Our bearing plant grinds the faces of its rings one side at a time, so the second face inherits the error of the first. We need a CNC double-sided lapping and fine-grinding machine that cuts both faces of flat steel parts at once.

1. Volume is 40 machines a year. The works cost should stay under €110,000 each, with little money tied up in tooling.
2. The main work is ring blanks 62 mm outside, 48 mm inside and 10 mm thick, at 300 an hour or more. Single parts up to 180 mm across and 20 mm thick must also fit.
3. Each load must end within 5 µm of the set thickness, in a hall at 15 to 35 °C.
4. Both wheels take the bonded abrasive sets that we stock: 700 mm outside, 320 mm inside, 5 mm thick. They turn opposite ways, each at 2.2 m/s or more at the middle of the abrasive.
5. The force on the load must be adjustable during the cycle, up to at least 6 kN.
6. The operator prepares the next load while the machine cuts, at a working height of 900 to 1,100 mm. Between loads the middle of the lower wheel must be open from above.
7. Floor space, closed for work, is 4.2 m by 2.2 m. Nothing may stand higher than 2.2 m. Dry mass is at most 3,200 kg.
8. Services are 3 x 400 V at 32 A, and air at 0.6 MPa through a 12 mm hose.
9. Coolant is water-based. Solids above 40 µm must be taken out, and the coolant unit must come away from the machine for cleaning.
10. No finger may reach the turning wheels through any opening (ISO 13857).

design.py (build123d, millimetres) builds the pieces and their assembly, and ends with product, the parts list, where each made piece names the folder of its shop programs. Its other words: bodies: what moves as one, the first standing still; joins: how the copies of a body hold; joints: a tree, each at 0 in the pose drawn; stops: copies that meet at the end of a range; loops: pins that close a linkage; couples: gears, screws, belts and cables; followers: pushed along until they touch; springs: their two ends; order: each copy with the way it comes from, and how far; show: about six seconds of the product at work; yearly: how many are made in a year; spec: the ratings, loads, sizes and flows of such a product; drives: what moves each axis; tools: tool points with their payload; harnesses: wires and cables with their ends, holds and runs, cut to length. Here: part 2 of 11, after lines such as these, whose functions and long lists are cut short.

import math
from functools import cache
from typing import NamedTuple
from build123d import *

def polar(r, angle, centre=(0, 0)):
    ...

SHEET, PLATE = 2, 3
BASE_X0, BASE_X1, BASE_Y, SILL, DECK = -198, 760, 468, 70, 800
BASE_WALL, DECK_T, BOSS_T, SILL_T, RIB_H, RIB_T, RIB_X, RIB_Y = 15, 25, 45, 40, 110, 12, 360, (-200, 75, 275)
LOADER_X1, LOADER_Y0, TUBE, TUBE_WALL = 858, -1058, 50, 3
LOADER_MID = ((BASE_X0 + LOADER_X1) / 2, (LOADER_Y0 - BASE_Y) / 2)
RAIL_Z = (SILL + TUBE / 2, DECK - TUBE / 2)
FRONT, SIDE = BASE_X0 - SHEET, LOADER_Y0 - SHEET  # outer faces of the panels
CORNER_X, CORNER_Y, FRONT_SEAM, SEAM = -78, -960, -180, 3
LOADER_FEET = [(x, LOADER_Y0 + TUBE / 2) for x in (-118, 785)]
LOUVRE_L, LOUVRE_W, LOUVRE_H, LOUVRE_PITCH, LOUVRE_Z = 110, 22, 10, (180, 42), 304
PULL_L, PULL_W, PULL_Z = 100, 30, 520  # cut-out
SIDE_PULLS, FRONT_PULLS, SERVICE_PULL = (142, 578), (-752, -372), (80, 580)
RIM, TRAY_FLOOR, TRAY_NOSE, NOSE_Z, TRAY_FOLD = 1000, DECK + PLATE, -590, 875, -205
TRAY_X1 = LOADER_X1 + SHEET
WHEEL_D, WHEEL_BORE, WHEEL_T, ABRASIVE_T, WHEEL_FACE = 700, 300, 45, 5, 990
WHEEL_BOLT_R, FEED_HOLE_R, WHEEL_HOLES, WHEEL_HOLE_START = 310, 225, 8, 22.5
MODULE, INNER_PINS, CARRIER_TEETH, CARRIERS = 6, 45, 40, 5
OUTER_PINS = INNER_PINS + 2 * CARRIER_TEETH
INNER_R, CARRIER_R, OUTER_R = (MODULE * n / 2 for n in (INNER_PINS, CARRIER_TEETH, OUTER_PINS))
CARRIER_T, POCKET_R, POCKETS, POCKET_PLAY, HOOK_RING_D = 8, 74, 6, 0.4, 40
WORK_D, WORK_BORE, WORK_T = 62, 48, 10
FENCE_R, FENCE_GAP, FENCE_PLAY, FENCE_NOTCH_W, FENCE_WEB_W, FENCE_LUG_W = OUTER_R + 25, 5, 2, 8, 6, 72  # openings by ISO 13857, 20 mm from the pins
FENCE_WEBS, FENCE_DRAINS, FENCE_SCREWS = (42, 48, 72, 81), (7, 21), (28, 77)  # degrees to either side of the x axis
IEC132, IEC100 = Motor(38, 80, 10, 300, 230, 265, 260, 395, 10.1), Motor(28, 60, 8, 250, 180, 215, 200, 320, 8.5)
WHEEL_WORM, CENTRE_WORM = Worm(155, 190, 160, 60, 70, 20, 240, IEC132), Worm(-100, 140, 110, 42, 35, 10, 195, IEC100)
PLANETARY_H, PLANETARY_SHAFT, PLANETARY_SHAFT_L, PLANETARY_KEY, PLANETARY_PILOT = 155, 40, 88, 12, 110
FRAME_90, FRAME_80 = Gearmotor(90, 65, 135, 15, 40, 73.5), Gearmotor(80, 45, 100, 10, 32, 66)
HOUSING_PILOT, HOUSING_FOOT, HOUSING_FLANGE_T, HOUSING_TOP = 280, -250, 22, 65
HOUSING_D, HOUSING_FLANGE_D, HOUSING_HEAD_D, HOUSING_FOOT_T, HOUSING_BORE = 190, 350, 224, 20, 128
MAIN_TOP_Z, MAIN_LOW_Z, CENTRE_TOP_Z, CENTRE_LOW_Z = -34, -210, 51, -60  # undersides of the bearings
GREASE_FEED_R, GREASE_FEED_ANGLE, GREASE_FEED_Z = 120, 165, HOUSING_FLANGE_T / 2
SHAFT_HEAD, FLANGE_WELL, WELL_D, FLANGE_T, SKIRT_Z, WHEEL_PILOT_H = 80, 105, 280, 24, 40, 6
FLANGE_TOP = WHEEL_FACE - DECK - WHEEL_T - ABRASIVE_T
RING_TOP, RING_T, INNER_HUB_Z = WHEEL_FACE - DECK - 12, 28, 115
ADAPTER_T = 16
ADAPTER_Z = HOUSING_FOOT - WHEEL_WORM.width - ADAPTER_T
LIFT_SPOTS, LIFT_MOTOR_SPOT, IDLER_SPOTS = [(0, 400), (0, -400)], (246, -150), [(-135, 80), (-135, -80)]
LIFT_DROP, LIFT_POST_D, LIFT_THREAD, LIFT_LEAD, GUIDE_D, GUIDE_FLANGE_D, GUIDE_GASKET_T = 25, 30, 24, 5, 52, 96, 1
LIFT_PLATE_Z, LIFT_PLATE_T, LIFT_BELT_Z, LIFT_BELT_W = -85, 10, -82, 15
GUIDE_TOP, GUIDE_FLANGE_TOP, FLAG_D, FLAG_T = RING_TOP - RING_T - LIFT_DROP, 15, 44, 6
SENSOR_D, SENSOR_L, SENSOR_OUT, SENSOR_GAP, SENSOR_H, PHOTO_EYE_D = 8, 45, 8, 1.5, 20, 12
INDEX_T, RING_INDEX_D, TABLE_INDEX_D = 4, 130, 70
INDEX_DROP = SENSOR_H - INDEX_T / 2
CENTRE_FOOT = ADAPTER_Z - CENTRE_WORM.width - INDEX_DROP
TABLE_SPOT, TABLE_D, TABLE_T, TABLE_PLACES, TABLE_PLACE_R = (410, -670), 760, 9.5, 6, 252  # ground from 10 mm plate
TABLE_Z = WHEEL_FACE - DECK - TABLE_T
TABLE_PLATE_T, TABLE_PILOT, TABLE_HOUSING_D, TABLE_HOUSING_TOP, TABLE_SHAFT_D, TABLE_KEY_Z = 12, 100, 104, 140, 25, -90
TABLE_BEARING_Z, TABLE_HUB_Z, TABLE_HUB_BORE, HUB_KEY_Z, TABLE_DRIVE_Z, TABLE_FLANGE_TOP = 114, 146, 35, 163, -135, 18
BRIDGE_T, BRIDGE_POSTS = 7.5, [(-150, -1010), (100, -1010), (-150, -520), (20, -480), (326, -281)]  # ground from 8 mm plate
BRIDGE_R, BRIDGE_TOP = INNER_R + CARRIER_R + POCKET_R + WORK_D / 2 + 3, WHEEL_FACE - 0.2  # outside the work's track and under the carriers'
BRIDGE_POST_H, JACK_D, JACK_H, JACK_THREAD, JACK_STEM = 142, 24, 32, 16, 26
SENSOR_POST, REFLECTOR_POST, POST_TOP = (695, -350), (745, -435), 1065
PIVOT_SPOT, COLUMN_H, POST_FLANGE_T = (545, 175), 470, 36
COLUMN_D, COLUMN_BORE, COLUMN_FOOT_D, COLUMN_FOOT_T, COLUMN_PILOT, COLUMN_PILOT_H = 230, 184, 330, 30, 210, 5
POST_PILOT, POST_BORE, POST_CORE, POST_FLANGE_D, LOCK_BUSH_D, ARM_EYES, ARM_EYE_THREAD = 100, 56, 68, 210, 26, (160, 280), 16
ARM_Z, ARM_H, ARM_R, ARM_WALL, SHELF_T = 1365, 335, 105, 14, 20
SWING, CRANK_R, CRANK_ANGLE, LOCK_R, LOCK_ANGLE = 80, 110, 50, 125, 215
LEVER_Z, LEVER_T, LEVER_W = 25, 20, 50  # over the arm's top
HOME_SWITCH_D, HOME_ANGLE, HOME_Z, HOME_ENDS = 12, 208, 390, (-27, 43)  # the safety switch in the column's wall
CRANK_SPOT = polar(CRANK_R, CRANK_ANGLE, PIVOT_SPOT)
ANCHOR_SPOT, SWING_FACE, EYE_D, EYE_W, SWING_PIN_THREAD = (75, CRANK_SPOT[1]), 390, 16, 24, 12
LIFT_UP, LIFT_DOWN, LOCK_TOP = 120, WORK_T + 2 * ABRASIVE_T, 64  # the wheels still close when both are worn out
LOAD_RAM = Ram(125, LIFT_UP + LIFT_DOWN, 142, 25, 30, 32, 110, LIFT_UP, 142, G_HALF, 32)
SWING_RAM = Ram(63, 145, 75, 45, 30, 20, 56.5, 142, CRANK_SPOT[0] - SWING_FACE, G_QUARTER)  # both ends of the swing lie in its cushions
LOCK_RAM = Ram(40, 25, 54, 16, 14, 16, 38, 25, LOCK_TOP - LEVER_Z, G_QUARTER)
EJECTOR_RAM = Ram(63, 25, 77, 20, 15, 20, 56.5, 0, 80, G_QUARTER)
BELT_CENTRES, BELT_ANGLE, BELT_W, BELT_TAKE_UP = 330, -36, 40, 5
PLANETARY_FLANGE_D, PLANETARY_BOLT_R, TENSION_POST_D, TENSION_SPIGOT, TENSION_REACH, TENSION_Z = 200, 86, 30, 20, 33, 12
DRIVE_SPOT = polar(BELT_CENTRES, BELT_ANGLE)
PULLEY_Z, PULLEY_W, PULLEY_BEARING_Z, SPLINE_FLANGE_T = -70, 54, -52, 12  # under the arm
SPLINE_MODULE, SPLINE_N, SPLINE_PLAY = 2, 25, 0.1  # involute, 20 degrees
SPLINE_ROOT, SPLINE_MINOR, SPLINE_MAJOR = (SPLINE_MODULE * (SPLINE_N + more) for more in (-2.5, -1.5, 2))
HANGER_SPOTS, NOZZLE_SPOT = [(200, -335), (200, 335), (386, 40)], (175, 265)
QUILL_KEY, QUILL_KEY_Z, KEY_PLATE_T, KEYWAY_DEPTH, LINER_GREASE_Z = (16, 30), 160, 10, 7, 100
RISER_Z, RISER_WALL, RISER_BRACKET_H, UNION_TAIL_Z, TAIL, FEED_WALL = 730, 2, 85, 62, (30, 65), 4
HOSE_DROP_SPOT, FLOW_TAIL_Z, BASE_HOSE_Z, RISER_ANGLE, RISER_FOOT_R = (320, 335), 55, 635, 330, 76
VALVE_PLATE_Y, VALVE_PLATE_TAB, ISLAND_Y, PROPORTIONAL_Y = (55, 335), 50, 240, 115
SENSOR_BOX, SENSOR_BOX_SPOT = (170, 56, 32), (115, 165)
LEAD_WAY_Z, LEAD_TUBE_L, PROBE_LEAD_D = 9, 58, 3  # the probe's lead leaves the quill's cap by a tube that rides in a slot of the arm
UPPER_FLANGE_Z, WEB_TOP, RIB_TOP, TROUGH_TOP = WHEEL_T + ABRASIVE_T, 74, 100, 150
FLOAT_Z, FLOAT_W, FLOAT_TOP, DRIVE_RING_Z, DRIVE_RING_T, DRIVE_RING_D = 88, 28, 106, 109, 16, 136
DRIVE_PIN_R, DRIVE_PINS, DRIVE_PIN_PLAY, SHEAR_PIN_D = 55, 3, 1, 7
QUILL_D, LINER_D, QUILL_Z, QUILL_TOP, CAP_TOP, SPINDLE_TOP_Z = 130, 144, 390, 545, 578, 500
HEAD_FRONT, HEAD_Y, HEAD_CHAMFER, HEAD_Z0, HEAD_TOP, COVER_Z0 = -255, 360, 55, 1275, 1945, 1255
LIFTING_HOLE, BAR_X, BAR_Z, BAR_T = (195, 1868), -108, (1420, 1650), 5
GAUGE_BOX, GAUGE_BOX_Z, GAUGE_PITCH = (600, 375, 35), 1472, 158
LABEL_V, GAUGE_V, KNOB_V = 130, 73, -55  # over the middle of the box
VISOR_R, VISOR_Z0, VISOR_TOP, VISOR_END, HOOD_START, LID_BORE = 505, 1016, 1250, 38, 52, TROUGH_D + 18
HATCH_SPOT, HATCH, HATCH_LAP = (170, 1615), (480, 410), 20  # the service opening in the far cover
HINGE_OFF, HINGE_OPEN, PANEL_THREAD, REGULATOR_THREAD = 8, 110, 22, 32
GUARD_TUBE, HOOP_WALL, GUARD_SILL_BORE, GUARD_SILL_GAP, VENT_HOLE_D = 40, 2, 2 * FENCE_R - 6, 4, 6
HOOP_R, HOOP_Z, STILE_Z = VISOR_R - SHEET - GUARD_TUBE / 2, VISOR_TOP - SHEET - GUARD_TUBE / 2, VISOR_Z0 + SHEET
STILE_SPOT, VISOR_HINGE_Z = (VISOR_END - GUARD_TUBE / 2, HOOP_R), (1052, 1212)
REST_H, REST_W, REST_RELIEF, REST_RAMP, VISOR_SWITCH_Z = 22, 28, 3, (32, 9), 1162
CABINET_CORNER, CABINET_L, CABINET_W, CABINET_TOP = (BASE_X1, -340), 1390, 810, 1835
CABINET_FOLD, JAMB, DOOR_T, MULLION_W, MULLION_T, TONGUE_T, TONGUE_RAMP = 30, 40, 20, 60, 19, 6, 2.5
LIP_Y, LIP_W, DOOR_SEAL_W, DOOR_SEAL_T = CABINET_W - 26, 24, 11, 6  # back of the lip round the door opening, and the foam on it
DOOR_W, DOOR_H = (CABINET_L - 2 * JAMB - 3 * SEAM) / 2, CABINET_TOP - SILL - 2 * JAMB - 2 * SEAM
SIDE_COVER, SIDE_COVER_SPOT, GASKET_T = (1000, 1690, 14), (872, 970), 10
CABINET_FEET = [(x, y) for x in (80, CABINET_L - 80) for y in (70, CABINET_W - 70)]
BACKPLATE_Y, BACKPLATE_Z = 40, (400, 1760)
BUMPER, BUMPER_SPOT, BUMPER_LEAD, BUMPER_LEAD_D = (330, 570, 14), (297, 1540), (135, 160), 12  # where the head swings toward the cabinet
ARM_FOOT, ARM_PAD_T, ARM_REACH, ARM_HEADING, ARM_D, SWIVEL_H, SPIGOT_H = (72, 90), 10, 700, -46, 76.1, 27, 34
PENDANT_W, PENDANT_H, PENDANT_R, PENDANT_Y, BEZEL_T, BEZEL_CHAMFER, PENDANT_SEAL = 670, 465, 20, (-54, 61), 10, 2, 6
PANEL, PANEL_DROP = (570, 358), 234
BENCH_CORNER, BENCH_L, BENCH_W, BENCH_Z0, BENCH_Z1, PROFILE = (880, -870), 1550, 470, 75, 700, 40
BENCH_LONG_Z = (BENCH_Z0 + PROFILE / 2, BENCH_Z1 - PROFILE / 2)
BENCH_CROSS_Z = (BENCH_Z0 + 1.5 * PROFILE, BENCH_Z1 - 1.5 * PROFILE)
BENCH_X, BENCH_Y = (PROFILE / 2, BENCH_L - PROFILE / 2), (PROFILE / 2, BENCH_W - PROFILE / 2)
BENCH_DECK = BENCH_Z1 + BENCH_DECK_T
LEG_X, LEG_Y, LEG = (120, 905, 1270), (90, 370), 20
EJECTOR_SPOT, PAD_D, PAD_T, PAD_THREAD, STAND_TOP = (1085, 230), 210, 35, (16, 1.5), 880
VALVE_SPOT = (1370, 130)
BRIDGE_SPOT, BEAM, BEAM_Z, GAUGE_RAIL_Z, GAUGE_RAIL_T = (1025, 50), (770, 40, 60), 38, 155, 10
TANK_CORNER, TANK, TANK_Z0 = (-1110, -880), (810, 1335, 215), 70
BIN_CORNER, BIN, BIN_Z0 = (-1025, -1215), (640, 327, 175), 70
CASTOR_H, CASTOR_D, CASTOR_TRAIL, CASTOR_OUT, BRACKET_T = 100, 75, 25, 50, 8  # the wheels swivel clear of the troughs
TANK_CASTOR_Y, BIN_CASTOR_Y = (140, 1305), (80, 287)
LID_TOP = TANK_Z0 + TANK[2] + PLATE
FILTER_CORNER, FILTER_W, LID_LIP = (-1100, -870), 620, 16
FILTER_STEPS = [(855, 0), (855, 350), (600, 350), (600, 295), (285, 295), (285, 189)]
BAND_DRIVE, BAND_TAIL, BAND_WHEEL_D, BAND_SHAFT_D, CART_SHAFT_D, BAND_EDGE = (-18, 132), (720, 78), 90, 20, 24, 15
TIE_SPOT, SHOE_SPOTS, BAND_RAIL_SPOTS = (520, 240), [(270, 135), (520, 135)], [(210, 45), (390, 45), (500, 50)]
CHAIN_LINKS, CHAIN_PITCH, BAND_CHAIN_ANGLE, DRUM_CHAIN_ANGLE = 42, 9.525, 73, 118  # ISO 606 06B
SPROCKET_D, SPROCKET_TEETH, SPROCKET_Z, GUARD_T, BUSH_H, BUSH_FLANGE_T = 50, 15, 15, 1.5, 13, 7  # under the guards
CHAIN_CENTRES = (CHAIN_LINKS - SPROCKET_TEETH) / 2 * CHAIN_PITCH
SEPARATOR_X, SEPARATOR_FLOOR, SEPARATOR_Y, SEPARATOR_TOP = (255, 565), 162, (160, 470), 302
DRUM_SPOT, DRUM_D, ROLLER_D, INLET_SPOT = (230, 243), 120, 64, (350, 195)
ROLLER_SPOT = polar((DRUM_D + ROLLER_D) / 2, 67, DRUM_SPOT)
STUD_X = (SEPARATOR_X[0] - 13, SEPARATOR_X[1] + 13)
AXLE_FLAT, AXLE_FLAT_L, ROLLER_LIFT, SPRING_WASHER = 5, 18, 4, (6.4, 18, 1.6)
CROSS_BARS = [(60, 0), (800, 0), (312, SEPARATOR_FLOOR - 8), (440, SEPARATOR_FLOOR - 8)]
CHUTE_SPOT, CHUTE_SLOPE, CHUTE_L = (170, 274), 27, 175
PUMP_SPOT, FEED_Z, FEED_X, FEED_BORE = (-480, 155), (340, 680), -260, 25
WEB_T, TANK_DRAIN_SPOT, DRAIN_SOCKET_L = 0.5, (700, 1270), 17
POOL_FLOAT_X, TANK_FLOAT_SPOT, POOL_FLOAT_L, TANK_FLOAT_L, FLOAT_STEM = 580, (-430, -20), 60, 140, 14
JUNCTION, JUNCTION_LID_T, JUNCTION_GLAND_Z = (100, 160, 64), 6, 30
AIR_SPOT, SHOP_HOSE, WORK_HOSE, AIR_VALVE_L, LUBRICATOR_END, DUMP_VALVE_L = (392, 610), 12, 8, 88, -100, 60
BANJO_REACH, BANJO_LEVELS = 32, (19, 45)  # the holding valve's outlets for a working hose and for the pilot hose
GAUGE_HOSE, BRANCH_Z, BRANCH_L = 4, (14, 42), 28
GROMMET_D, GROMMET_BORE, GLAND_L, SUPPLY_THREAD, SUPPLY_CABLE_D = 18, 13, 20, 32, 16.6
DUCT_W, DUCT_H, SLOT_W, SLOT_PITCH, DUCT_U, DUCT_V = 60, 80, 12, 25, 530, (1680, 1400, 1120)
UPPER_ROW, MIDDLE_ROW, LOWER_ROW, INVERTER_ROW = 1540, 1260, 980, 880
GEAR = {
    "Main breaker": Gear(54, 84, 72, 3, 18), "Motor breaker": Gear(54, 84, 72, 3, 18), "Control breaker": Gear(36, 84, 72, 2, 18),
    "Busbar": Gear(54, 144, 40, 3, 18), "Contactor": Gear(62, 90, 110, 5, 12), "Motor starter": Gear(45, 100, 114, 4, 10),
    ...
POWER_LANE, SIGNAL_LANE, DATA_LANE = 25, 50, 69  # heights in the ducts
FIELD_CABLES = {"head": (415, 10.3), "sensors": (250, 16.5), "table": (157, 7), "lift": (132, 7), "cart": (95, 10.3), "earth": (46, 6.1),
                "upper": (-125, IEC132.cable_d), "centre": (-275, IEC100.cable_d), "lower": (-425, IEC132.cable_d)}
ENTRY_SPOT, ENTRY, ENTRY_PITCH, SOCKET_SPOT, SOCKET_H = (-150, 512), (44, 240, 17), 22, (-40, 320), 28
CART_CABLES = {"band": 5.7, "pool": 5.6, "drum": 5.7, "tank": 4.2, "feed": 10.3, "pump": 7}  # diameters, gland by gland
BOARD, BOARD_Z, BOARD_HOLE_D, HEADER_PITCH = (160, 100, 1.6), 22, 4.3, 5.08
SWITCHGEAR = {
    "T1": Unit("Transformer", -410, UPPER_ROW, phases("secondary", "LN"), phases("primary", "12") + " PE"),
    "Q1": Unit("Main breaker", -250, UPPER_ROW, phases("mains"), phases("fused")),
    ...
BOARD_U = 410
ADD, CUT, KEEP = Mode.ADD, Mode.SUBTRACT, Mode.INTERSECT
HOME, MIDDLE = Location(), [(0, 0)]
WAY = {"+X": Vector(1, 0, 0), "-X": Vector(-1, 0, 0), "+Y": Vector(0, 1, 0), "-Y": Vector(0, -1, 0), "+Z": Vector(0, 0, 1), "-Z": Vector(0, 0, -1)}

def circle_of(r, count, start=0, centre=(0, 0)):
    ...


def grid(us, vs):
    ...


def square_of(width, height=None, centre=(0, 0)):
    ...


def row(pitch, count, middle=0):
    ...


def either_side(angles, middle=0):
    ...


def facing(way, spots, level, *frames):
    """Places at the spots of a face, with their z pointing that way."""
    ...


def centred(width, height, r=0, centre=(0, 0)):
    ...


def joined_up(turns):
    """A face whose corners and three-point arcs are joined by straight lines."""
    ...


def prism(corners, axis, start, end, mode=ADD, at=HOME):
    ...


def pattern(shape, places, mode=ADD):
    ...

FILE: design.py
def spline(play=0):
    """The section of the splined shaft, or without play that of the hub's bore."""
    pitch, pressure = SPLINE_MODULE * SPLINE_N / 2, math.radians(20)
    base, tip = pitch * math.cos(pressure), SPLINE_MAJOR / 2 + (0 if play else SPLINE_MODULE / 4)

    def on_flank(r, side):
        slope = math.acos(min(base / r, 1))
        half = (math.pi * SPLINE_MODULE / 2 - play) / (2 * pitch) + math.tan(pressure) - pressure - math.tan(slope) + slope
        return Vector(*polar(r, side * math.degrees(half)))

    radii, foot = (base, pitch, tip + 0.1), SPLINE_ROOT / 2 - 1
    tooth = joined_up([[on_flank(foot, -1)], [on_flank(r, -1) for r in radii], [on_flank(r, 1) for r in radii[::-1]], [on_flank(foot, 1)]])
    core, tips = (Face(Wire.make_circle(r)) for r in (SPLINE_ROOT / 2, tip))
    return ((core + [Rot(0, 0, 360 * k / SPLINE_N) * tooth for k in range(SPLINE_N)]) & tips).faces()


@cache
def louvre_hood(hips=0):
    with BuildPart(mode=Mode.PRIVATE) as part:
        prism([(-LOUVRE_W / 2, 0), (LOUVRE_W / 2, 0), (-LOUVRE_W / 2, LOUVRE_H)], "X", -LOUVRE_L / 2, LOUVRE_L / 2)
        ridge = LOUVRE_L / 2 - LOUVRE_H
        prism([(-LOUVRE_L / 2, 0), (LOUVRE_L / 2, 0), (ridge, LOUVRE_H), (-ridge, LOUVRE_H)], "Y", -LOUVRE_W, LOUVRE_W, KEEP)
        if hips:
            fillet([edge for edge in part.edges() if min(map(abs, edge.tangent_at())) > 0.1], hips)
    return part.part


def louvres(way, middle, level):
    """Four columns of five punched louvres that open downward."""
    places = facing(way, grid(row(LOUVRE_PITCH[0], 4, middle), row(LOUVRE_PITCH[1], 5, LOUVRE_Z)), level)
    pattern(louvre_hood(SHEET / 2), places)
    pattern(louvre_hood(), [place * Pos(0, 0, -SHEET) for place in places], CUT)


def pull_cutouts(places):
    for place in places:
        prism(centred(PULL_L, PULL_W, 3), "Z", -SHEET, 0, CUT, place)


def up(z):
    return Pos(0, 0, z)


def spin(angle):
    return Rot(0, 0, angle)


# ---------------------------------------------------------------- places
FLIP = Rot(180, 0, 0)
LOWER, UPPER, ARM = up(DECK), up(WHEEL_FACE + WORK_T), up(ARM_Z)
TABLE, COLUMN = Pos(*TABLE_SPOT, DECK), Pos(*PIVOT_SPOT, DECK)
PIVOT, ARM_TOP = Pos(*PIVOT_SPOT, ARM_Z), up(ARM_Z + ARM_H)
LEVER = PIVOT * up(ARM_H + LEVER_Z)
LEVER_DOWELS = circle_of(36, 3, 60)  # they take the upper wheel's torque from the lever into the post
LOCK = PIVOT * up(ARM_H) * spin(LOCK_ANGLE) * Pos(LOCK_R, 0)
CABINET, BENCH = Pos(*CABINET_CORNER), Pos(*BENCH_CORNER)
TANK_AT, BIN_AT, FILTER = Pos(*TANK_CORNER, TANK_Z0), Pos(*BIN_CORNER, BIN_Z0), Pos(*FILTER_CORNER, LID_TOP)

OUTER_RAILS = [Pos(LOADER_MID[0], LOADER_Y0 + TUBE / 2, z) for z in RAIL_Z]
INNER_RAILS = [Pos(LOADER_MID[0], -BASE_Y - TUBE / 2, z) for z in RAIL_Z]
END_RAILS = [Pos(x, LOADER_MID[1], z) * spin(turn) for x, turn in ((BASE_X0 + TUBE / 2, 0), (LOADER_X1 - TUBE / 2, 180)) for z in RAIL_Z]
FOOT_PLATES = [Pos(*spot) for spot in LOADER_FEET] + [CABINET * Pos(*spot) for spot in CABINET_FEET]
PULLS = facing("-Y", grid(SIDE_PULLS, [PULL_Z]), SIDE) + facing("-X", grid(FRONT_PULLS, [PULL_Z]), FRONT)
PAPER_LID = FILTER * Pos(FILTER_W / 2, (FILTER_STEPS[1][0] + FILTER_STEPS[2][0]) / 2, FILTER_STEPS[1][1] + SHEET - LID_LIP)
FILTER_PULL = Pos(-225, -38, LID_LIP) * spin(90)
SERVICE_PULLS = facing("-X", [SERVICE_PULL], FRONT) + [PAPER_LID * FILTER_PULL]

WHEELS = [LOWER * up(FLANGE_TOP), UPPER * up(UPPER_FLANGE_Z) * FLIP]
INNER_PIN_SPOTS, OUTER_PIN_SPOTS = circle_of(INNER_R, INNER_PINS), circle_of(OUTER_R, OUTER_PINS)
POCKET_SPOTS = circle_of(POCKET_R, POCKETS)
DRIVE_PIN_SPOTS, SHEAR_PIN_SPOTS = circle_of(DRIVE_PIN_R, DRIVE_PINS, 60), circle_of(DRIVE_PIN_R, DRIVE_PINS)
FENCES = [LOWER * up(RING_TOP) * spin(turn) for turn in (0, 180)]
BRIDGE_ANGLE = math.degrees(math.atan2(-TABLE_SPOT[1], -TABLE_SPOT[0]))  # the table's free place faces the wheel
CARRIER_PLACES = ([up(WHEEL_FACE) * spin(360 * k / CARRIERS) * Pos(INNER_R + CARRIER_R, 0) for k in range(CARRIERS)]
                  + [Pos(*spot, WHEEL_FACE) for spot in circle_of(TABLE_PLACE_R, TABLE_PLACES, BRIDGE_ANGLE, TABLE_SPOT)[1:]])
LIFTS = [LOWER * Pos(*spot) * spin(turn) for spot, turn in zip(LIFT_SPOTS, (0, 180))]
LIFT_MOTOR = LOWER * Pos(*LIFT_MOTOR_SPOT, LIFT_PLATE_Z - LIFT_PLATE_T)
JACKS = facing("+Z", BRIDGE_POSTS, BRIDGE_TOP - BRIDGE_T - JACK_H)
WHEEL_REDUCER, CENTRE_REDUCER = LOWER * up(HOUSING_FOOT), LOWER * up(ADAPTER_Z)
PLANETARY = ARM * Pos(*DRIVE_SPOT, SHELF_T) * spin(180)
TENSION_SPOT = polar(BELT_CENTRES - PLANETARY_FLANGE_D / 2 - TENSION_REACH, BELT_ANGLE)
TENSION_POST = ARM * Pos(*TENSION_SPOT, SHELF_T) * spin(BELT_ANGLE)


def motor_face(worm):
    return facing("+X", [(worm.offset, -worm.width / 2)], worm.reach)[0] * spin(180)


WHEEL_MOTORS = [WHEEL_REDUCER * motor_face(WHEEL_WORM), PLANETARY * up(PLANETARY_H)]
CENTRE_MOTOR = CENTRE_REDUCER * motor_face(CENTRE_WORM)
LOAD_CYLINDER, LOCK_CYLINDER = ARM_TOP * up(SHELF_T), LOCK * up(LOCK_TOP)
SWING_PINS = facing("+Z", [ANCHOR_SPOT, CRANK_SPOT], LEVER_Z + LEVER_T, ARM_TOP)
SWING_CYLINDER, = facing("-X", [(CRANK_SPOT[1], LEVER_Z + LEVER_T + EYE_W / 2 + 0.2)], SWING_FACE, ARM_TOP)
ALONG_ARM, ARM_SPAN = spin(math.degrees(math.atan2(PIVOT_SPOT[1], PIVOT_SPOT[0]))), math.hypot(*PIVOT_SPOT)
EYE_BOLTS = facing("+Z", grid(ARM_EYES, [0]), 0, ARM_TOP * ALONG_ARM)
VALVE_PLATE, = facing("-X", [(0, sum(BAR_Z) / 2)], BAR_X - BAR_T)
ISLAND, PROPORTIONAL = facing("-X", grid((ISLAND_Y, PROPORTIONAL_Y), [sum(BAR_Z) / 2]), BAR_X - BAR_T - PLATE)
WORK_PORTS = facing("-Y", grid(row(28, 4), [10]), -45) + facing("+Y", grid(row(28, 4), [10]), 45)
SUPPLY_PORTS = facing("+X", grid((-25, 25), [10]), 78)
VALVE_SOCKET, PROPORTIONAL_SOCKET = facing("+Y", [(-68, 10)], 57) + facing("+Y", [(0, 29)], 152)
PROPORTIONAL_PORTS = facing("-X", [(62, 29)], -25) + facing("+X", [(62, 29)], 25)
PILOT_PORT, = facing("+Y", [(68, 10)], 45)
BANJO_OUTLETS = facing("+X", grid([0], BANJO_LEVELS), BANJO_REACH)


def aimed(spot, z, target):
    """A place whose x points to a target in plan."""
    return Pos(*spot, z) * spin(math.degrees(math.atan2(target[1] - spot[1], target[0] - spot[0])))


UNION = aimed(PIVOT_SPOT, LEVER.position.Z + LEVER_T + RISER_BRACKET_H, HOSE_DROP_SPOT)
RISER_BRACKET, RISER_L = LEVER * up(LEVER_T) * spin(RISER_ANGLE), UNION.position.Z + 4 - RISER_Z
FLOW_SWITCH = aimed(NOZZLE_SPOT, ARM_Z + SHELF_T + 6, HOSE_DROP_SPOT)
UNION_TAIL, FLOW_TAIL = (facing("+X", [(0, z)], TAIL[0], place)[0] for place, z in ((UNION, UNION_TAIL_Z), (FLOW_SWITCH, FLOW_TAIL_Z)))


def sensor_bracket(place, target_d):
    """Hangs under a face, on the +x side of the target that its switches look at."""
    return place * Pos(target_d / 2 + SENSOR_GAP + SENSOR_OUT, 0) * spin(180) * FLIP


RING_FORK = sensor_bracket(CENTRE_REDUCER * up(-CENTRE_WORM.width) * spin(180), RING_INDEX_D)
SENSOR_BRACKETS = [sensor_bracket(TABLE * up(TABLE_DRIVE_Z), TABLE_INDEX_D), sensor_bracket(LIFTS[0] * up(LIFT_PLATE_Z - LIFT_PLATE_T) * spin(-90), FLAG_D)]
SENSOR_HOLES = grid([0], (SENSOR_H, SENSOR_H + LIFT_DROP))
SENSORS = facing("+X", SENSOR_HOLES[:1], 0, *SENSOR_BRACKETS) + facing("+X", SENSOR_HOLES[1:], 0, SENSOR_BRACKETS[1])
FORK_SOCKET, = facing("+X", SENSOR_HOLES[:1], 0)
RING_INDEX, TABLE_INDEX = LOWER * up(CENTRE_FOOT) * FLIP, TABLE * up(TABLE_DRIVE_Z - INDEX_DROP) * FLIP
PHOTO_EYE, = facing("-Y", [(SENSOR_POST[0], WHEEL_FACE + WORK_T / 2)], SENSOR_POST[1] - TUBE / 2)
HOME_SWITCH, = facing("+X", [(0, HOME_Z)], COLUMN_D / 2, COLUMN * spin(HOME_ANGLE))
GREASE_FEED, = facing("+X", [(0, GREASE_FEED_Z)], HOUSING_FLANGE_D / 2, LOWER * spin(GREASE_FEED_ANGLE))
# Grease nipples, and the depth of the ways behind them
GREASE = {
    "upper main bearing": (facing("-Z", [polar(GREASE_FEED_R, GREASE_FEED_ANGLE)], -BOSS_T, LOWER), BOSS_T + GREASE_FEED_Z),
    "lower main bearing": (facing("-X", [(0, MAIN_LOW_Z + 45)], -HOUSING_D / 2, LOWER), (HOUSING_D - HOUSING_BORE) / 2 + 2),
    "centre bearings": ([RING_INDEX], -CENTRE_FOOT),
    "lift posts": (facing("+X", [(0, GUIDE_TOP / 2)], GUIDE_D / 2 - 1.5, *LIFTS), (GUIDE_D - LIFT_POST_D) / 2),
    "quill": (facing("+Y", [(0, LINER_GREASE_Z)], ARM_R - 2, ARM * ALONG_ARM), ARM_R - LINER_D / 2),
    "pivot": (facing("+Y", [(ARM_SPAN, ARM_H - 50)], ARM_R - 2, ARM * ALONG_ARM), ARM_R - HOUSING_BORE / 2),
}

GAUGE_PANEL, = facing("-X", [(0, GAUGE_BOX_Z)], HEAD_FRONT)
GAUGES, KNOBS, LABELS = (facing("+Z", grid(row(GAUGE_PITCH, 4), [v]), GAUGE_BOX[2], GAUGE_PANEL) for v in (GAUGE_V, KNOB_V, LABEL_V))
REGULATOR_PORTS = facing("-Z", grid((-11, 11), [0]), -50)
REGULATOR_TAP, GAUGE_PORT = facing("+Y", [(0, -25)], 22) + facing("-Z", MIDDLE, -25)
LIFTING_PLUGS = facing("-Y", [LIFTING_HOLE], -HEAD_Y) + facing("+Y", [LIFTING_HOLE], HEAD_Y)
HATCH_AT, = facing("+Y", [HATCH_SPOT], HEAD_Y)
VISOR = up(VISOR_Z0)
VISOR_HINGE = ((VISOR_END + HOOD_START) / 2, VISOR_R + HINGE_OFF)
VISOR_SWITCH, VISOR_REST = (Pos(VISOR_END, SHEET - VISOR_R, z) for z in (VISOR_SWITCH_Z, HOOP_Z - GUARD_TUBE / 2))
JIB = Pos(HOOD_START, 0, ARM_Z)

DOOR_Z = (SILL + CABINET_TOP) / 2
DOORS = [place * spin(turn) for place, turn in zip(facing("+Y", grid(row(DOOR_W + SEAM, 2, CABINET_L / 2), [DOOR_Z]), CABINET_W - DOOR_T, CABINET), (0, 180))]
DOOR_HINGES = [CABINET * Pos(x, CABINET_W + HINGE_OFF, DOOR_Z) * Rot(0, turn, 0) for x, turn in ((JAMB + SEAM / 2, 180), (CABINET_L - JAMB - SEAM / 2, 0))]
HINGES = [Pos(*VISOR_HINGE, z) for z in VISOR_HINGE_Z] + [place * up(z) for place in DOOR_HINGES for z in (-650, 650)]
DOOR_LOCK = Pos(55 - DOOR_W / 2, 0, DOOR_T)
DOOR_LOCKS = [door * DOOR_LOCK for door in DOORS]
ISOLATOR, = facing("+X", [(650, 1500)], CABINET_L, CABINET)
FANS = facing("+X", grid([CABINET_W / 2], (350, 1650)), CABINET_L, CABINET)
SIDE_COVER_AT, = facing("-Y", [SIDE_COVER_SPOT], 0, CABINET)
BUMPER_AT, = facing("-X", [BUMPER_SPOT], BASE_X1)
MULLION = CABINET * Pos(CABINET_L / 2, LIP_Y, DOOR_Z)
ARM_BASE = CABINET * Pos(*ARM_FOOT, CABINET_TOP + ARM_PAD_T)
PENDANT_ARM = ARM_BASE * spin(ARM_HEADING)
PENDANT = ARM_BASE * Pos(*polar(ARM_REACH, ARM_HEADING))
PENDANT_FRONT = PENDANT_Y[0] - PENDANT_SEAL - BEZEL_T
PENDANT_POSTS = square_of(PENDANT_W - 2 * SHEET - 14, PENDANT_H - 60, (0, -PENDANT_H / 2))
OPERATOR, = facing("-Y", [(0, -PANEL_DROP)], PENDANT_FRONT - PLATE, PENDANT)

BENCH_POSTS = [BENCH * Pos(x, y, (BENCH_Z0 + BENCH_Z1) / 2) for x, y in grid(BENCH_X, BENCH_Y)]
BENCH_RAILS = [BENCH * Pos(BENCH_L / 2, y, z) for z, y in grid(BENCH_LONG_Z, BENCH_Y)]
BENCH_CROSS_RAILS = [BENCH * Pos(x, BENCH_W / 2, z) for x, z in grid(BENCH_X, BENCH_CROSS_Z)]
BENCH_LEGS = facing("+Z", grid(LEG_X, LEG_Y), BENCH_DECK, BENCH)
STAND, VALVES = BENCH * Pos(*EJECTOR_SPOT, BENCH_DECK), BENCH * Pos(*VALVE_SPOT, BENCH_DECK)
EJECTOR = BENCH * Pos(*EJECTOR_SPOT, STAND_TOP - BAR_T) * FLIP
GAUGE_BRIDGE = BENCH * Pos(*BRIDGE_SPOT, WHEEL_FACE)


def ram_length(r):
    return 2 * r.cap + r.piston + r.stroke


def reed_places(r, frame=HOME):
    """One switch for each end of the stroke."""
    front, rear = facing("+X", [(-5, r.cap - 7), (5, ram_length(r) - r.cap + 7)], r.side / 2, frame)
    return [front, rear * spin(180)]


RAMS = {"load": (LOAD_RAM, LOAD_CYLINDER), "swing": (SWING_RAM, SWING_CYLINDER), "lock": (LOCK_RAM, LOCK_CYLINDER), "ejector": (EJECTOR_RAM, EJECTOR)}
REED_SWITCHES = [place for ram in RAMS.values() for place in reed_places(*ram)]

CASTORS = [Pos(corner[0] + x, corner[1] + y) * spin(turn)
           for corner, size, ys in ((TANK_CORNER, TANK, TANK_CASTOR_Y), (BIN_CORNER, BIN, BIN_CASTOR_Y))
           for x, turn in ((-CASTOR_OUT, 0), (size[0] + CASTOR_OUT, 180)) for y in ys]
FORKS = [Pos(place.position) * spin(turn) for place, turn in zip(CASTORS, (45, 45, 45, 45, 45, 45, 135, 45))]
# A chain drive's origin is the driven shaft on the plate's outer face; its x points to the motor.
CHAIN_DRIVES = [facing("-X", [BAND_DRIVE], 0, FILTER)[0] * spin(180 - BAND_CHAIN_ANGLE),
                facing("+X", [DRUM_SPOT], SEPARATOR_X[1] + PLATE, FILTER)[0] * spin(DRUM_CHAIN_ANGLE)]
CART_MOTORS = [drive * Pos(CHAIN_CENTRES, 0, -PLATE) for drive in CHAIN_DRIVES]
SPROCKETS = [drive * Pos(x, 0, SPROCKET_Z) for drive in CHAIN_DRIVES for x in (0, CHAIN_CENTRES)]
TAIL_SHAFT = facing("-X", [BAND_TAIL], 0, FILTER)[0] * spin(20)
BUSHES = [*CHAIN_DRIVES, TAIL_SHAFT, *facing("+X", [BAND_DRIVE, BAND_TAIL], FILTER_W, FILTER), *facing("-X", [DRUM_SPOT], SEPARATOR_X[0] - PLATE, FILTER)]
GUARD_SPOTS = grid(row(40, 2, CHAIN_CENTRES / 2), [0])
DRUM, ROLLER = facing("+X", [DRUM_SPOT, ROLLER_SPOT], sum(SEPARATOR_X) / 2, FILTER)
CHUTE = FILTER * Pos(sum(SEPARATOR_X) / 2, *CHUTE_SPOT) * Rot(CHUTE_SLOPE, 0, 0)
ROLLER_STUDS = facing("+Z", grid(STUD_X, [ROLLER_SPOT[0]]), ROLLER_SPOT[1], FILTER)
SPRING_SEATS = [place * up(AXLE_FLAT) for place in ROLLER_STUDS]
PUMP, JUNCTION_BOX, AIR_UNIT = Pos(*PUMP_SPOT, LID_TOP), Pos(-395, -250, LID_TOP), Pos(FRONT, *AIR_SPOT)
AIR_VALVE, = facing("+Y", [(-60, 0)], 34, AIR_UNIT)
DUMP_VALVE = AIR_UNIT * Pos(-60, LUBRICATOR_END - DUMP_VALVE_L / 2)
AIR_BRANCH, = facing("-Y", MIDDLE, -DUMP_VALVE_L / 2, DUMP_VALVE)
DUMP_LEAD, = facing("-Z", [(38, -15)], -22)
BRANCH_PORTS = facing("+X", grid([0], BRANCH_Z), BRANCH_L)
TANK_DRAIN = TANK_AT * Pos(*TANK_DRAIN_SPOT) * FLIP
POOL_FLOAT, TANK_FLOAT = FILTER * Pos(POOL_FLOAT_X, *CROSS_BARS[3]), Pos(*TANK_FLOAT_SPOT, LID_TOP - PLATE)

# ---------------------------------------------------------------- places of the electrics
BACKPLATE, = facing("+Y", [(CABINET_L / 2, 0)], BACKPLATE_Y + PLATE, CABINET)
BOARD_CARRIER, BOARD_HOLES = BACKPLATE * Pos(BOARD_U, LOWER_ROW), square_of(BOARD[0] - 12, BOARD[1] - 12)
DUCT_END, DUCT_FOOT = DUCT_U - DUCT_W / 2, DUCT_V[2] - DUCT_W / 2
# Length and start of each duct and rail
DUCTS = {"Top duct-1": (875, BACKPLATE * Pos(-DUCT_END, DUCT_V[0])),
         **{f"Long duct-{k}": (2 * DUCT_END, BACKPLATE * Pos(-DUCT_END, DUCT_V[k])) for k in (1, 2)},
         **{f"{name} duct-1": (top - DUCT_V[2] + DUCT_W, BACKPLATE * Pos(u, DUCT_FOOT) * spin(90))
            for name, u, top in (("Power", -DUCT_U, DUCT_V[0]), ("Signal", DUCT_U, DUCT_V[1]))}}
DIN_RAILS = {name: (end - start, BACKPLATE * Pos(start, v))
             for name, start, end, v in (("upper", -470, 520, UPPER_ROW), ("middle", -495, 495, MIDDLE_ROW), ("lower", -50, 510, LOWER_ROW))}
PANEL_STRIP, PANEL_RAIL_L = OPERATOR * Pos(142, -35, -PLATE) * Rot(0, 180, 0), 150
PANEL_RAIL = PANEL_STRIP * Pos(-PANEL_RAIL_L / 2, 0)
SCREEN_POWER, SCREEN_DATA = facing("-Z", [(-60, 25), (0, 70)], -45)
PLC_SOCKETS = facing("-Y", [(-70, DATA_LANE)], 19 - GEAR["Controller"].height / 2) + facing("+Z", [(70, 0)], GEAR["Controller"].depth)
ENTRY_FRAME, = facing("+X", [ENTRY_SPOT], BASE_X1 + SHEET)
ENTRY_V = dict(zip(FIELD_CABLES, row(-ENTRY_PITCH, len(FIELD_CABLES))))
SUPPLY_GLAND, = facing("+X", [(650, 300)], CABINET_L, CABINET)
CART_SOCKET, = facing("-X", [SOCKET_SPOT], FRONT)
SENSOR_BOX_AT, TIE_PLATE = ARM_TOP * Pos(*SENSOR_BOX_SPOT), ARM_TOP * up(LOCK_TOP)
SENSOR_PORTS = dict(zip(("air", "valves 1", "load", "valves 2", "visor", "probe", "quill", "swing", "flow", "lock"),
                        facing("+Z", grid(row(27, 5, -14), row(28, 2)), SENSOR_BOX[2])))
TRUNK_SOCKET, = facing("+Z", [(70, 0)], SENSOR_BOX[2] + 15)
LEAD_TUBE, = facing("+Y", [(0, QUILL_TOP + LEAD_WAY_Z)], QUILL_D / 2 - 2, UPPER)
JUNCTION_GLANDS = dict(zip(CART_CABLES, [place for way, side in (("-Y", -1), ("+Y", 1))
                                         for place in facing(way, grid(row(30, 3), [JUNCTION_GLAND_Z]), side * JUNCTION[1] / 2)]))
RIB_FOOT, RIB_MID, FRONT_WALL, NEAR_WALL = DECK - DECK_T - RIB_H, RIB_X + RIB_T / 2, BASE_X0 + BASE_WALL, BASE_WALL - BASE_Y
REAR_WALL, BENCH_LANES = BASE_X1 + CABINET_L - SHEET, (-530, -560)
STRAP_X = (170, CABINET_L - 170)
EARTH_STUDS = (facing("+Z", grid(STRAP_X, [CABINET_W - 90]), SILL + PLATE, CABINET) + facing("-Y", grid(STRAP_X, [330]), CABINET_W - SHEET, CABINET)
               + facing("+Y", [(CABINET_L / 2 + 26, 280)], SHEET, CABINET))
GROMMETS = {"Front panel": facing("-X", [((AIR_BRANCH * port).position.Y, AIR_SPOT[1]) for port in BRANCH_PORTS], FRONT),
            "Rear panel": facing("+X", grid(BENCH_LANES, [720]), TRAY_X1), "Hood lid": facing("+Z", [(175, -338)], VISOR_TOP),
            "Dump valve": facing("-X", [(205, 470)], FRONT),
            "Filter far side": facing("+X", [(TIE_SPOT[0], TIE_SPOT[1] + 14 + GROMMET_D / 2), (CROSS_BARS[3][0], 225)], FILTER_W, FILTER)}


def gear_places(piece):
    return [BACKPLATE * Pos(unit.u, unit.v) for unit in SWITCHGEAR.values() if unit.piece == piece]


def fixings(length):
    """Screw holes along a duct or rail."""
    return grid((12, length / 2, length - 12) if length > 700 else (12, length - 12), [0])


def ear_holes(g):
    return square_of(g.width - 20, g.height + 16)


def along(way, face, *points):
    """Places on a face for ties round what runs that way."""
    return [Plane(point, WAY[way], WAY[face]).location for point in points]


def lane_ties(name):
    u, v = FIELD_CABLES[name][0], ENTRY_SPOT[1] + ENTRY_V[name]
    return [BACKPLATE * place for place in [Pos(u, 760) * spin(90)] * (u > 0) + [Pos(stop, v) for stop in range(500, u + 80, -330)][::-1]]

# Where cables and hoses are tied: on mounts that are screwed into castings, on bridges that are welded to steel, or through slots of the piece
TIE_MOUNTS = {
    "head rib": ("Base", along("+Y", "-Z", (600, RIB_Y[1], RIB_FOOT))),
    "upper rib": ("Base", along("+Y", "-Z", (555, RIB_Y[1], RIB_FOOT))),
    "home rib": ("Base", along("+Y", "-Z", (480, RIB_Y[1], RIB_FOOT))),
    "air rib": ("Base", along("+X", "-Z", (RIB_MID, 120, RIB_FOOT))),
    "table rib": ("Base", along("+Y", "-Z", (590, RIB_Y[0], RIB_FOOT))),
    "near rib": ("Base", along("+Y", "-Z", (640, RIB_Y[0], RIB_FOOT))),
    "far rib": ("Base", along("+Y", "-Z", (690, RIB_Y[2], RIB_FOOT))),
    "lift rib": ("Base", along("+X", "-Z", (RIB_MID, 330, RIB_FOOT))),
    "bench rib": ("Base", along("+X", "-Z", (RIB_MID, -300, RIB_FOOT))),
    "ring high": ("Base", along("+Z", "+X", (FRONT_WALL, 290, 520))),
    "ring low": ("Base", along("+Y", "+X", (FRONT_WALL, 130, 150))),
    "cart side": ("Base", along("+X", "+Y", (450, NEAR_WALL, 150), (0, NEAR_WALL, 150))),
    "cart front": ("Base", along("+Y", "+X", (FRONT_WALL, -200, 150))),
    "bench front": ("Base", along("+Y", "+X", (FRONT_WALL, 30, 652), (FRONT_WALL, -200, 652))),
    "arm air": ("Head arm", along("+X", "+Z", (240, 22, ARM_Z + ARM_H))),
    "arm motor": ("Head arm", along("+X", "+Z", (240, -14, ARM_Z + ARM_H))),
    "arm visor": ("Head arm", along("+Y", "+Z", (120, -8, ARM_Z + ARM_H))),
    "arm flow": ("Head arm", along("+Y", "+Z", (232, 160, ARM_Z + ARM_H))),
    "shelf visor": ("Head arm", along("+Y", "+Z", (148, -262, ARM_Z + SHELF_T))),
}
TIE_BRIDGES = {
    "supply": ("Cabinet rear end", along("+Z", "-X", *[(REAR_WALL, SUPPLY_GLAND.position.Y, z) for z in (700, 1200)])),
    "isolator": ("Cabinet rear end", along("+Y", "-X", (REAR_WALL, -150, 1515), (REAR_WALL, 130, 1515))),
    "fan": ("Cabinet rear end", along("+Z", "-X", (REAR_WALL, -272, 900), (REAR_WALL, -272, 500))),
    "loader air": ("Long rail-4", along("+X", "-Z", (700, -BASE_Y - TUBE / 2, DECK - TUBE))),
    "loader sensors": ("Long rail-4", along("+X", "-Y", (730, -BASE_Y - TUBE, DECK - 35))),
    "hood": ("Hood lid", along("+Y", "-Z", (100, -425, VISOR_TOP - SHEET))),
    "filter side": ("Filter near side", along("+Y", "+X", *[(FILTER_CORNER[0] + PLATE, y, LID_TOP + 175) for y in (-720, -480)])),
    "pendant back": ("Pendant back", [PENDANT * place for place in along("+Z", "-Y", (30, PENDANT_Y[1] + PENDANT_SEAL, -140))]),
    "bumper": ("Cabinet front end", along("+Y", "+X", (BASE_X1 + SHEET, -60, BUMPER_SPOT[1] + BUMPER_LEAD[1]))),
}
TIE_SLOTS = {
    **{name: ("Backplate", lane_ties(name)) for name in FIELD_CABLES},
    "cabinet earth": ("Backplate", [BACKPLATE * Pos(-26, 760) * spin(90)]),
    "pendant data": ("Backplate", [BACKPLATE * Pos(545, 1560) * spin(90)]),
    "pendant": ("Backplate", [BACKPLATE * Pos(510, 1700) * spin(60)]),
    **{f"pivot {name}": ("Tie plate", along("+X", "+Z", (*spot, TIE_PLATE.position.Z + PLATE)))
       for name, spot in (("trunk", (378, 176)), ("lock", (425, 4)), ("air", (425, -20)), ("motor", (425, -43)))},
    "cover bar": ("Cover bar-2", along("+Z", "-X", (BAR_X - BAR_T, -110, BAR_Z[1]))),
    **{f"tab {name}": ("Valve plate", along("+Z", "-X", (BAR_X - BAR_T - PLATE, y, BAR_Z[1] + VALVE_PLATE_TAB)))
       for name, y in (("air", 72), ("load", 226), ("swing", 270), ("valves", 308))},
    "tab probe": ("Valve plate", along("+Z", "+X", (BAR_X - BAR_T, 180, BAR_Z[1] + VALVE_PLATE_TAB))),
    **{f"deck {name}": ("Bench deck", along("+X", "+Z", *[(x, y, BENCH_DECK) for x in range(1000, end, 320)]))
       for name, y, end in zip(("air", "sensors"), BENCH_LANES, (2300, 2000))},
    "lid drum": ("Tank lid", along("+Y", "+Z", (-380, -560, LID_TOP))),
    "lid pump": ("Tank lid", along("+Y", "+Z", (-360, 90, LID_TOP))),
    "tie rod": ("Tie rod", along("+X", "+Z", *[(FILTER * Pos(x, TIE_SPOT[0], TIE_SPOT[1] + 8)).position for x in (130, 500)])),
}


def tie_places(table, host=None):
    return [place for piece, places in table.values() if host in (None, piece) for place in places]


# ---------------------------------------------------------------- screws
CAP, BUTTON, SUNK, GRUB, SEALED = "Cap screw", "Button screw", "Countersunk screw", "Set screw", "Sealing screw"
STANDARD = {CAP: "ISO4762", BUTTON: "ISO7380", SUNK: "ISO10642", GRUB: "ISO4026"}
PITCH = {4: 0.7, 5: 0.8, 6: 1, 8: 1.25, 10: 1.5, 12: 1.75, 16: 2, 20: 2.5}
CLEARANCE = {4: 4.5, 5: 5.5, 6: 6.6, 8: 9, 10: 11, 12: 13.5, 16: 17.5}
CAP_HEAD = {4: 7, 5: 8.5, 6: 10, 8: 13, 10: 16, 12: 18, 16: 24}
BUTTON_HEAD = {4: 7.6, 5: 9.5, 6: 10.5, 8: 14}
CAP_KEY = {4: 3, 5: 4, 6: 5, 8: 6, 10: 8, 12: 10, 16: 14}
SMALL_KEY = {4: 2.5, 5: 3, 6: 4, 8: 5}


class Screws(NamedTuple):
    """A set of like screws: grip is what they pass through, sunk the depth of their counterbores."""
    kind: str
    d: int
    length: int
    grip: float
    places: list
    sunk: float = 0

    @property
    def piece(self):
        return f"{self.kind} M{self.d}x{self.length}"


def panel_screws(places):
    return Screws(BUTTON, 6, 12, SHEET, places)


def motor_screws(motor, place):
    return Screws(CAP, 12, 30, 14, facing("+Z", circle_of(motor.bolt_d / 2, 4, 45), 14, place))


WHEEL_BOLTS, FEED_HOLES = (circle_of(r, WHEEL_HOLES, WHEEL_HOLE_START) for r in (WHEEL_BOLT_R, FEED_HOLE_R))
PLANETARY_BOLTS = circle_of(PLANETARY_BOLT_R, 4, 45)
END_RAIL_HOLES, LIFT_PLATE_HOLES = row(324, 2, LOADER_MID[1]), [(-62, 0), (62, -30), (62, 30)]
SCREWS = {
    "loader frame": Screws(CAP, 10, 70, TUBE, facing("-Y", grid((-100, 200, 620), RAIL_Z), -BASE_Y - TUBE)),
    "corner cover": panel_screws(facing("-Y", grid([-128], RAIL_Z), SIDE) + facing("-X", grid([-985], RAIL_Z), FRONT)),
    "side panel": panel_screws(facing("-Y", grid((-40, 350, 740), RAIL_Z), SIDE)),
    "louvre panel": panel_screws(facing("-X", grid((*END_RAIL_HOLES, -215), RAIL_Z), FRONT)),
    "front panel": panel_screws(facing("-X", grid((-140, 350), RAIL_Z), FRONT)),
    "far panel": panel_screws(facing("+Y", grid((-80, 280, 640), RAIL_Z), BASE_Y + SHEET)),
    "rear panel": panel_screws(facing("+X", grid(END_RAIL_HOLES, RAIL_Z), TRAY_X1)),
    "air unit": Screws(CAP, 6, 16, 6, facing("-X", grid((-42, 42), [38]), -4, AIR_UNIT)),
    "tray": Screws(SEALED, 8, 30, PLATE, facing("+Z", grid((-150, 330), (-360, 360)), TRAY_FLOOR)),
    "housing": Screws(CAP, 12, 40, HOUSING_FLANGE_T, facing("+Z", circle_of(157, 6), HOUSING_FLANGE_T, LOWER)),
    "grease plug": Screws(GRUB, 8, 16, 0, [GREASE_FEED]),  # set with thread sealant
    "wheel reducer": Screws(CAP, 10, 35, HOUSING_FOOT_T, facing("+Z", circle_of(123, 6, 30), HOUSING_FOOT_T, WHEEL_REDUCER)),
    "adapter": Screws(CAP, 10, 35, ADAPTER_T, facing("-Z", circle_of(135, 6)[:4], 0, CENTRE_REDUCER)),
    "centre reducer": Screws(CAP, 8, 20, 7, facing("+Z", circle_of(65, 4, 45), 7, CENTRE_REDUCER), 9),
    "lower motor": motor_screws(IEC132, WHEEL_MOTORS[0]),
    "centre motor": motor_screws(IEC100, CENTRE_MOTOR),
    "lower flange": Screws(CAP, 12, 40, FLANGE_WELL - SHAFT_HEAD, facing("+Z", circle_of(64, 6), FLANGE_WELL, LOWER)),
    "lower wheel": Screws(CAP, 12, 40, 22, facing("+Z", FEED_HOLES, 22, WHEELS[0]), WHEEL_T - 22),
    "lift guides": Screws(SEALED, 8, 30, GUIDE_FLANGE_TOP, facing("+Z", circle_of(38, 3, 90), GUIDE_FLANGE_TOP, *LIFTS)),
    "nut plates": Screws(CAP, 8, 30, LIFT_PLATE_T, facing("-Z", grid((-58, 58), [12]), LIFT_PLATE_Z - LIFT_PLATE_T, *LIFTS)),
    "lift stops": Screws(CAP, 8, 40, SENSOR_H + FLAG_T / 2, facing("-Z", MIDDLE, LIFT_PLATE_Z - LIFT_PLATE_T - SENSOR_H - FLAG_T / 2, *LIFTS)),
    "ring index": Screws(BUTTON, 5, 10, INDEX_T, facing("+Z", circle_of(11, 2, 90), INDEX_T, RING_INDEX)),
    "table index": Screws(BUTTON, 5, 10, INDEX_T, facing("+Z", circle_of(7, 2, 90), INDEX_T, TABLE_INDEX)),
    **{name: Screws(BUTTON, 5, 10, PLATE, facing("+Z", grid([-20], (-13, 13)), PLATE, place))
       for name, place in zip(("ring switch", "table switch", "lift switches"), (RING_FORK, *SENSOR_BRACKETS))},
    "outer ring": Screws(CAP, 10, 35, 17, facing("+Z", MIDDLE, RING_TOP - 11, *LIFTS), 11),
    "ring fence": Screws(BUTTON, 5, 10, SHEET, facing("-X", [(0, -RING_T / 2)], -FENCE_R - SHEET,
                                                      *[fence * spin(angle) for fence in FENCES for angle in either_side(FENCE_SCREWS)])),
    "lift motor plate": Screws(CAP, 8, 30, LIFT_PLATE_T, facing("-Z", LIFT_PLATE_HOLES, 0, LIFT_MOTOR)),
    "lift motor": Screws(CAP, 6, 16, 3.5, facing("+Z", square_of(FRAME_90.bolts), 3.5, LIFT_MOTOR), 6.5),
    "lift pulley": Screws(GRUB, 5, 12, 0, facing("+X", [(0, 35)], FRAME_90.shaft_d / 2 + 11, LIFT_MOTOR)),
    "table housing": Screws(SEALED, 8, 30, TABLE_FLANGE_TOP, facing("+Z", circle_of(67, 4, 45), TABLE_FLANGE_TOP, TABLE)),
    "table cover": Screws(BUTTON, 4, 8, PLATE, facing("+Z", circle_of(46, 4), TABLE_HOUSING_TOP + PLATE, TABLE)),
    "table drive": Screws(CAP, 8, 20, 10, facing("-Z", circle_of(78, 4, 20), -TABLE_PLATE_T - 10, TABLE)),
    "table": Screws(SUNK, 8, 20, TABLE_T, facing("+Z", circle_of(45, 4, 45), TABLE_Z + TABLE_T, TABLE)),
    "table centre": Screws(SUNK, 8, 20, TABLE_T, facing("+Z", MIDDLE, TABLE_Z + TABLE_T, TABLE)),
    "bridge plate": Screws(SUNK, 8, 20, BRIDGE_T, facing("+Z", BRIDGE_POSTS, BRIDGE_TOP)),
    "column": Screws(CAP, 16, 60, 30, facing("+Z", circle_of(142, 6), 30, COLUMN)),
    "pivot post": Screws(CAP, 16, 60, POST_FLANGE_T, facing("+Z", circle_of(84, 6), COLUMN_H + POST_FLANGE_T, COLUMN)),
    "swing lever": Screws(CAP, 8, 40, LEVER_T, facing("+Z", circle_of(36, 6, 30), LEVER_T, LEVER)),
    "riser bracket": Screws(CAP, 6, 16, BAR_T, facing("+Z", grid([RISER_FOOT_R], (-13, 13)), BAR_T, RISER_BRACKET)),
    "coolant swivel": Screws(BUTTON, 5, 10, 5, facing("+Z", grid((-27, 27), [0]), RISER_BRACKET_H + 5, RISER_BRACKET)),
    "valve plate": Screws(BUTTON, 6, 12, PLATE, facing("-X", grid((VALVE_PLATE_Y[0] + 20, VALVE_PLATE_Y[1] - 20), BAR_Z), BAR_X - BAR_T - PLATE)),
    "valve island": Screws(CAP, 6, 16, 10, facing("+Z", grid((-68, 68), [0]), 10, ISLAND), 10),
    "proportional valve": Screws(BUTTON, 5, 10, 4, facing("+Z", grid((-34, 34), [70]), 4, PROPORTIONAL)),
    "lock bracket": Screws(CAP, 10, 70, 53, facing("+Z", grid([62], (-40, 12)), 53, LOCK), 11),
    "lock cylinder": Screws(CAP, 6, 16, 7, facing("-Z", square_of(LOCK_RAM.bolts), -7, LOCK_CYLINDER), 7),
    **{f"{name} switches": Screws(BUTTON, 4, 8, PLATE, [place * up(PLATE) for place in reed_places(*ram)]) for name, ram in RAMS.items()},
    "swing stop": Screws(GRUB, 12, 50, 0, facing("-Y", [(-6, LEVER_Z + LEVER_T / 2)], -LEVER_W / 2 - 50, LOCK)),
    "pulley hub": Screws(CAP, 8, 20, 6, facing("-Z", circle_of(88, 6), -6, ARM), 9),
    "spline hub": Screws(CAP, 8, 30, SPLINE_FLANGE_T, facing("-Z", circle_of(88, 6), PULLEY_Z - SPLINE_FLANGE_T, ARM)),
    "planetary": Screws(CAP, 10, 35, 15, facing("+Z", PLANETARY_BOLTS, 15, PLANETARY)),
    "belt tension": Screws(GRUB, 12, 50, 0, facing("-X", [(0, TENSION_Z)], TENSION_REACH - 50, TENSION_POST)),
    "drive pulley": Screws(CAP, 12, 30, 6, facing("-Z", MIDDLE, -PLANETARY_SHAFT_L - 6, PLANETARY)),
    "upper motor": motor_screws(IEC132, WHEEL_MOTORS[1]),
    "quill cap": Screws(CAP, 8, 40, 24, facing("+Z", circle_of(52, 4, 45), CAP_TOP - 9, UPPER), 9),
    "quill key": Screws(CAP, 8, 30, KEY_PLATE_T, facing("-X", grid([0], row(60, 2, QUILL_KEY_Z)), BAR_X - KEY_PLATE_T, ARM)),
    "load cylinder": Screws(CAP, 12, 30, 7, facing("-Z", square_of(LOAD_RAM.bolts), -7, LOAD_CYLINDER), 13),
    "cylinder plate": Screws(CAP, 12, 40, SHELF_T, facing("+Z", circle_of(88, 4, 20), 0, LOAD_CYLINDER)),
    "drive plate": Screws(CAP, 10, 35, 20, facing("+Z", circle_of(92, 6, 30), FLOAT_TOP - 12, UPPER), 12),
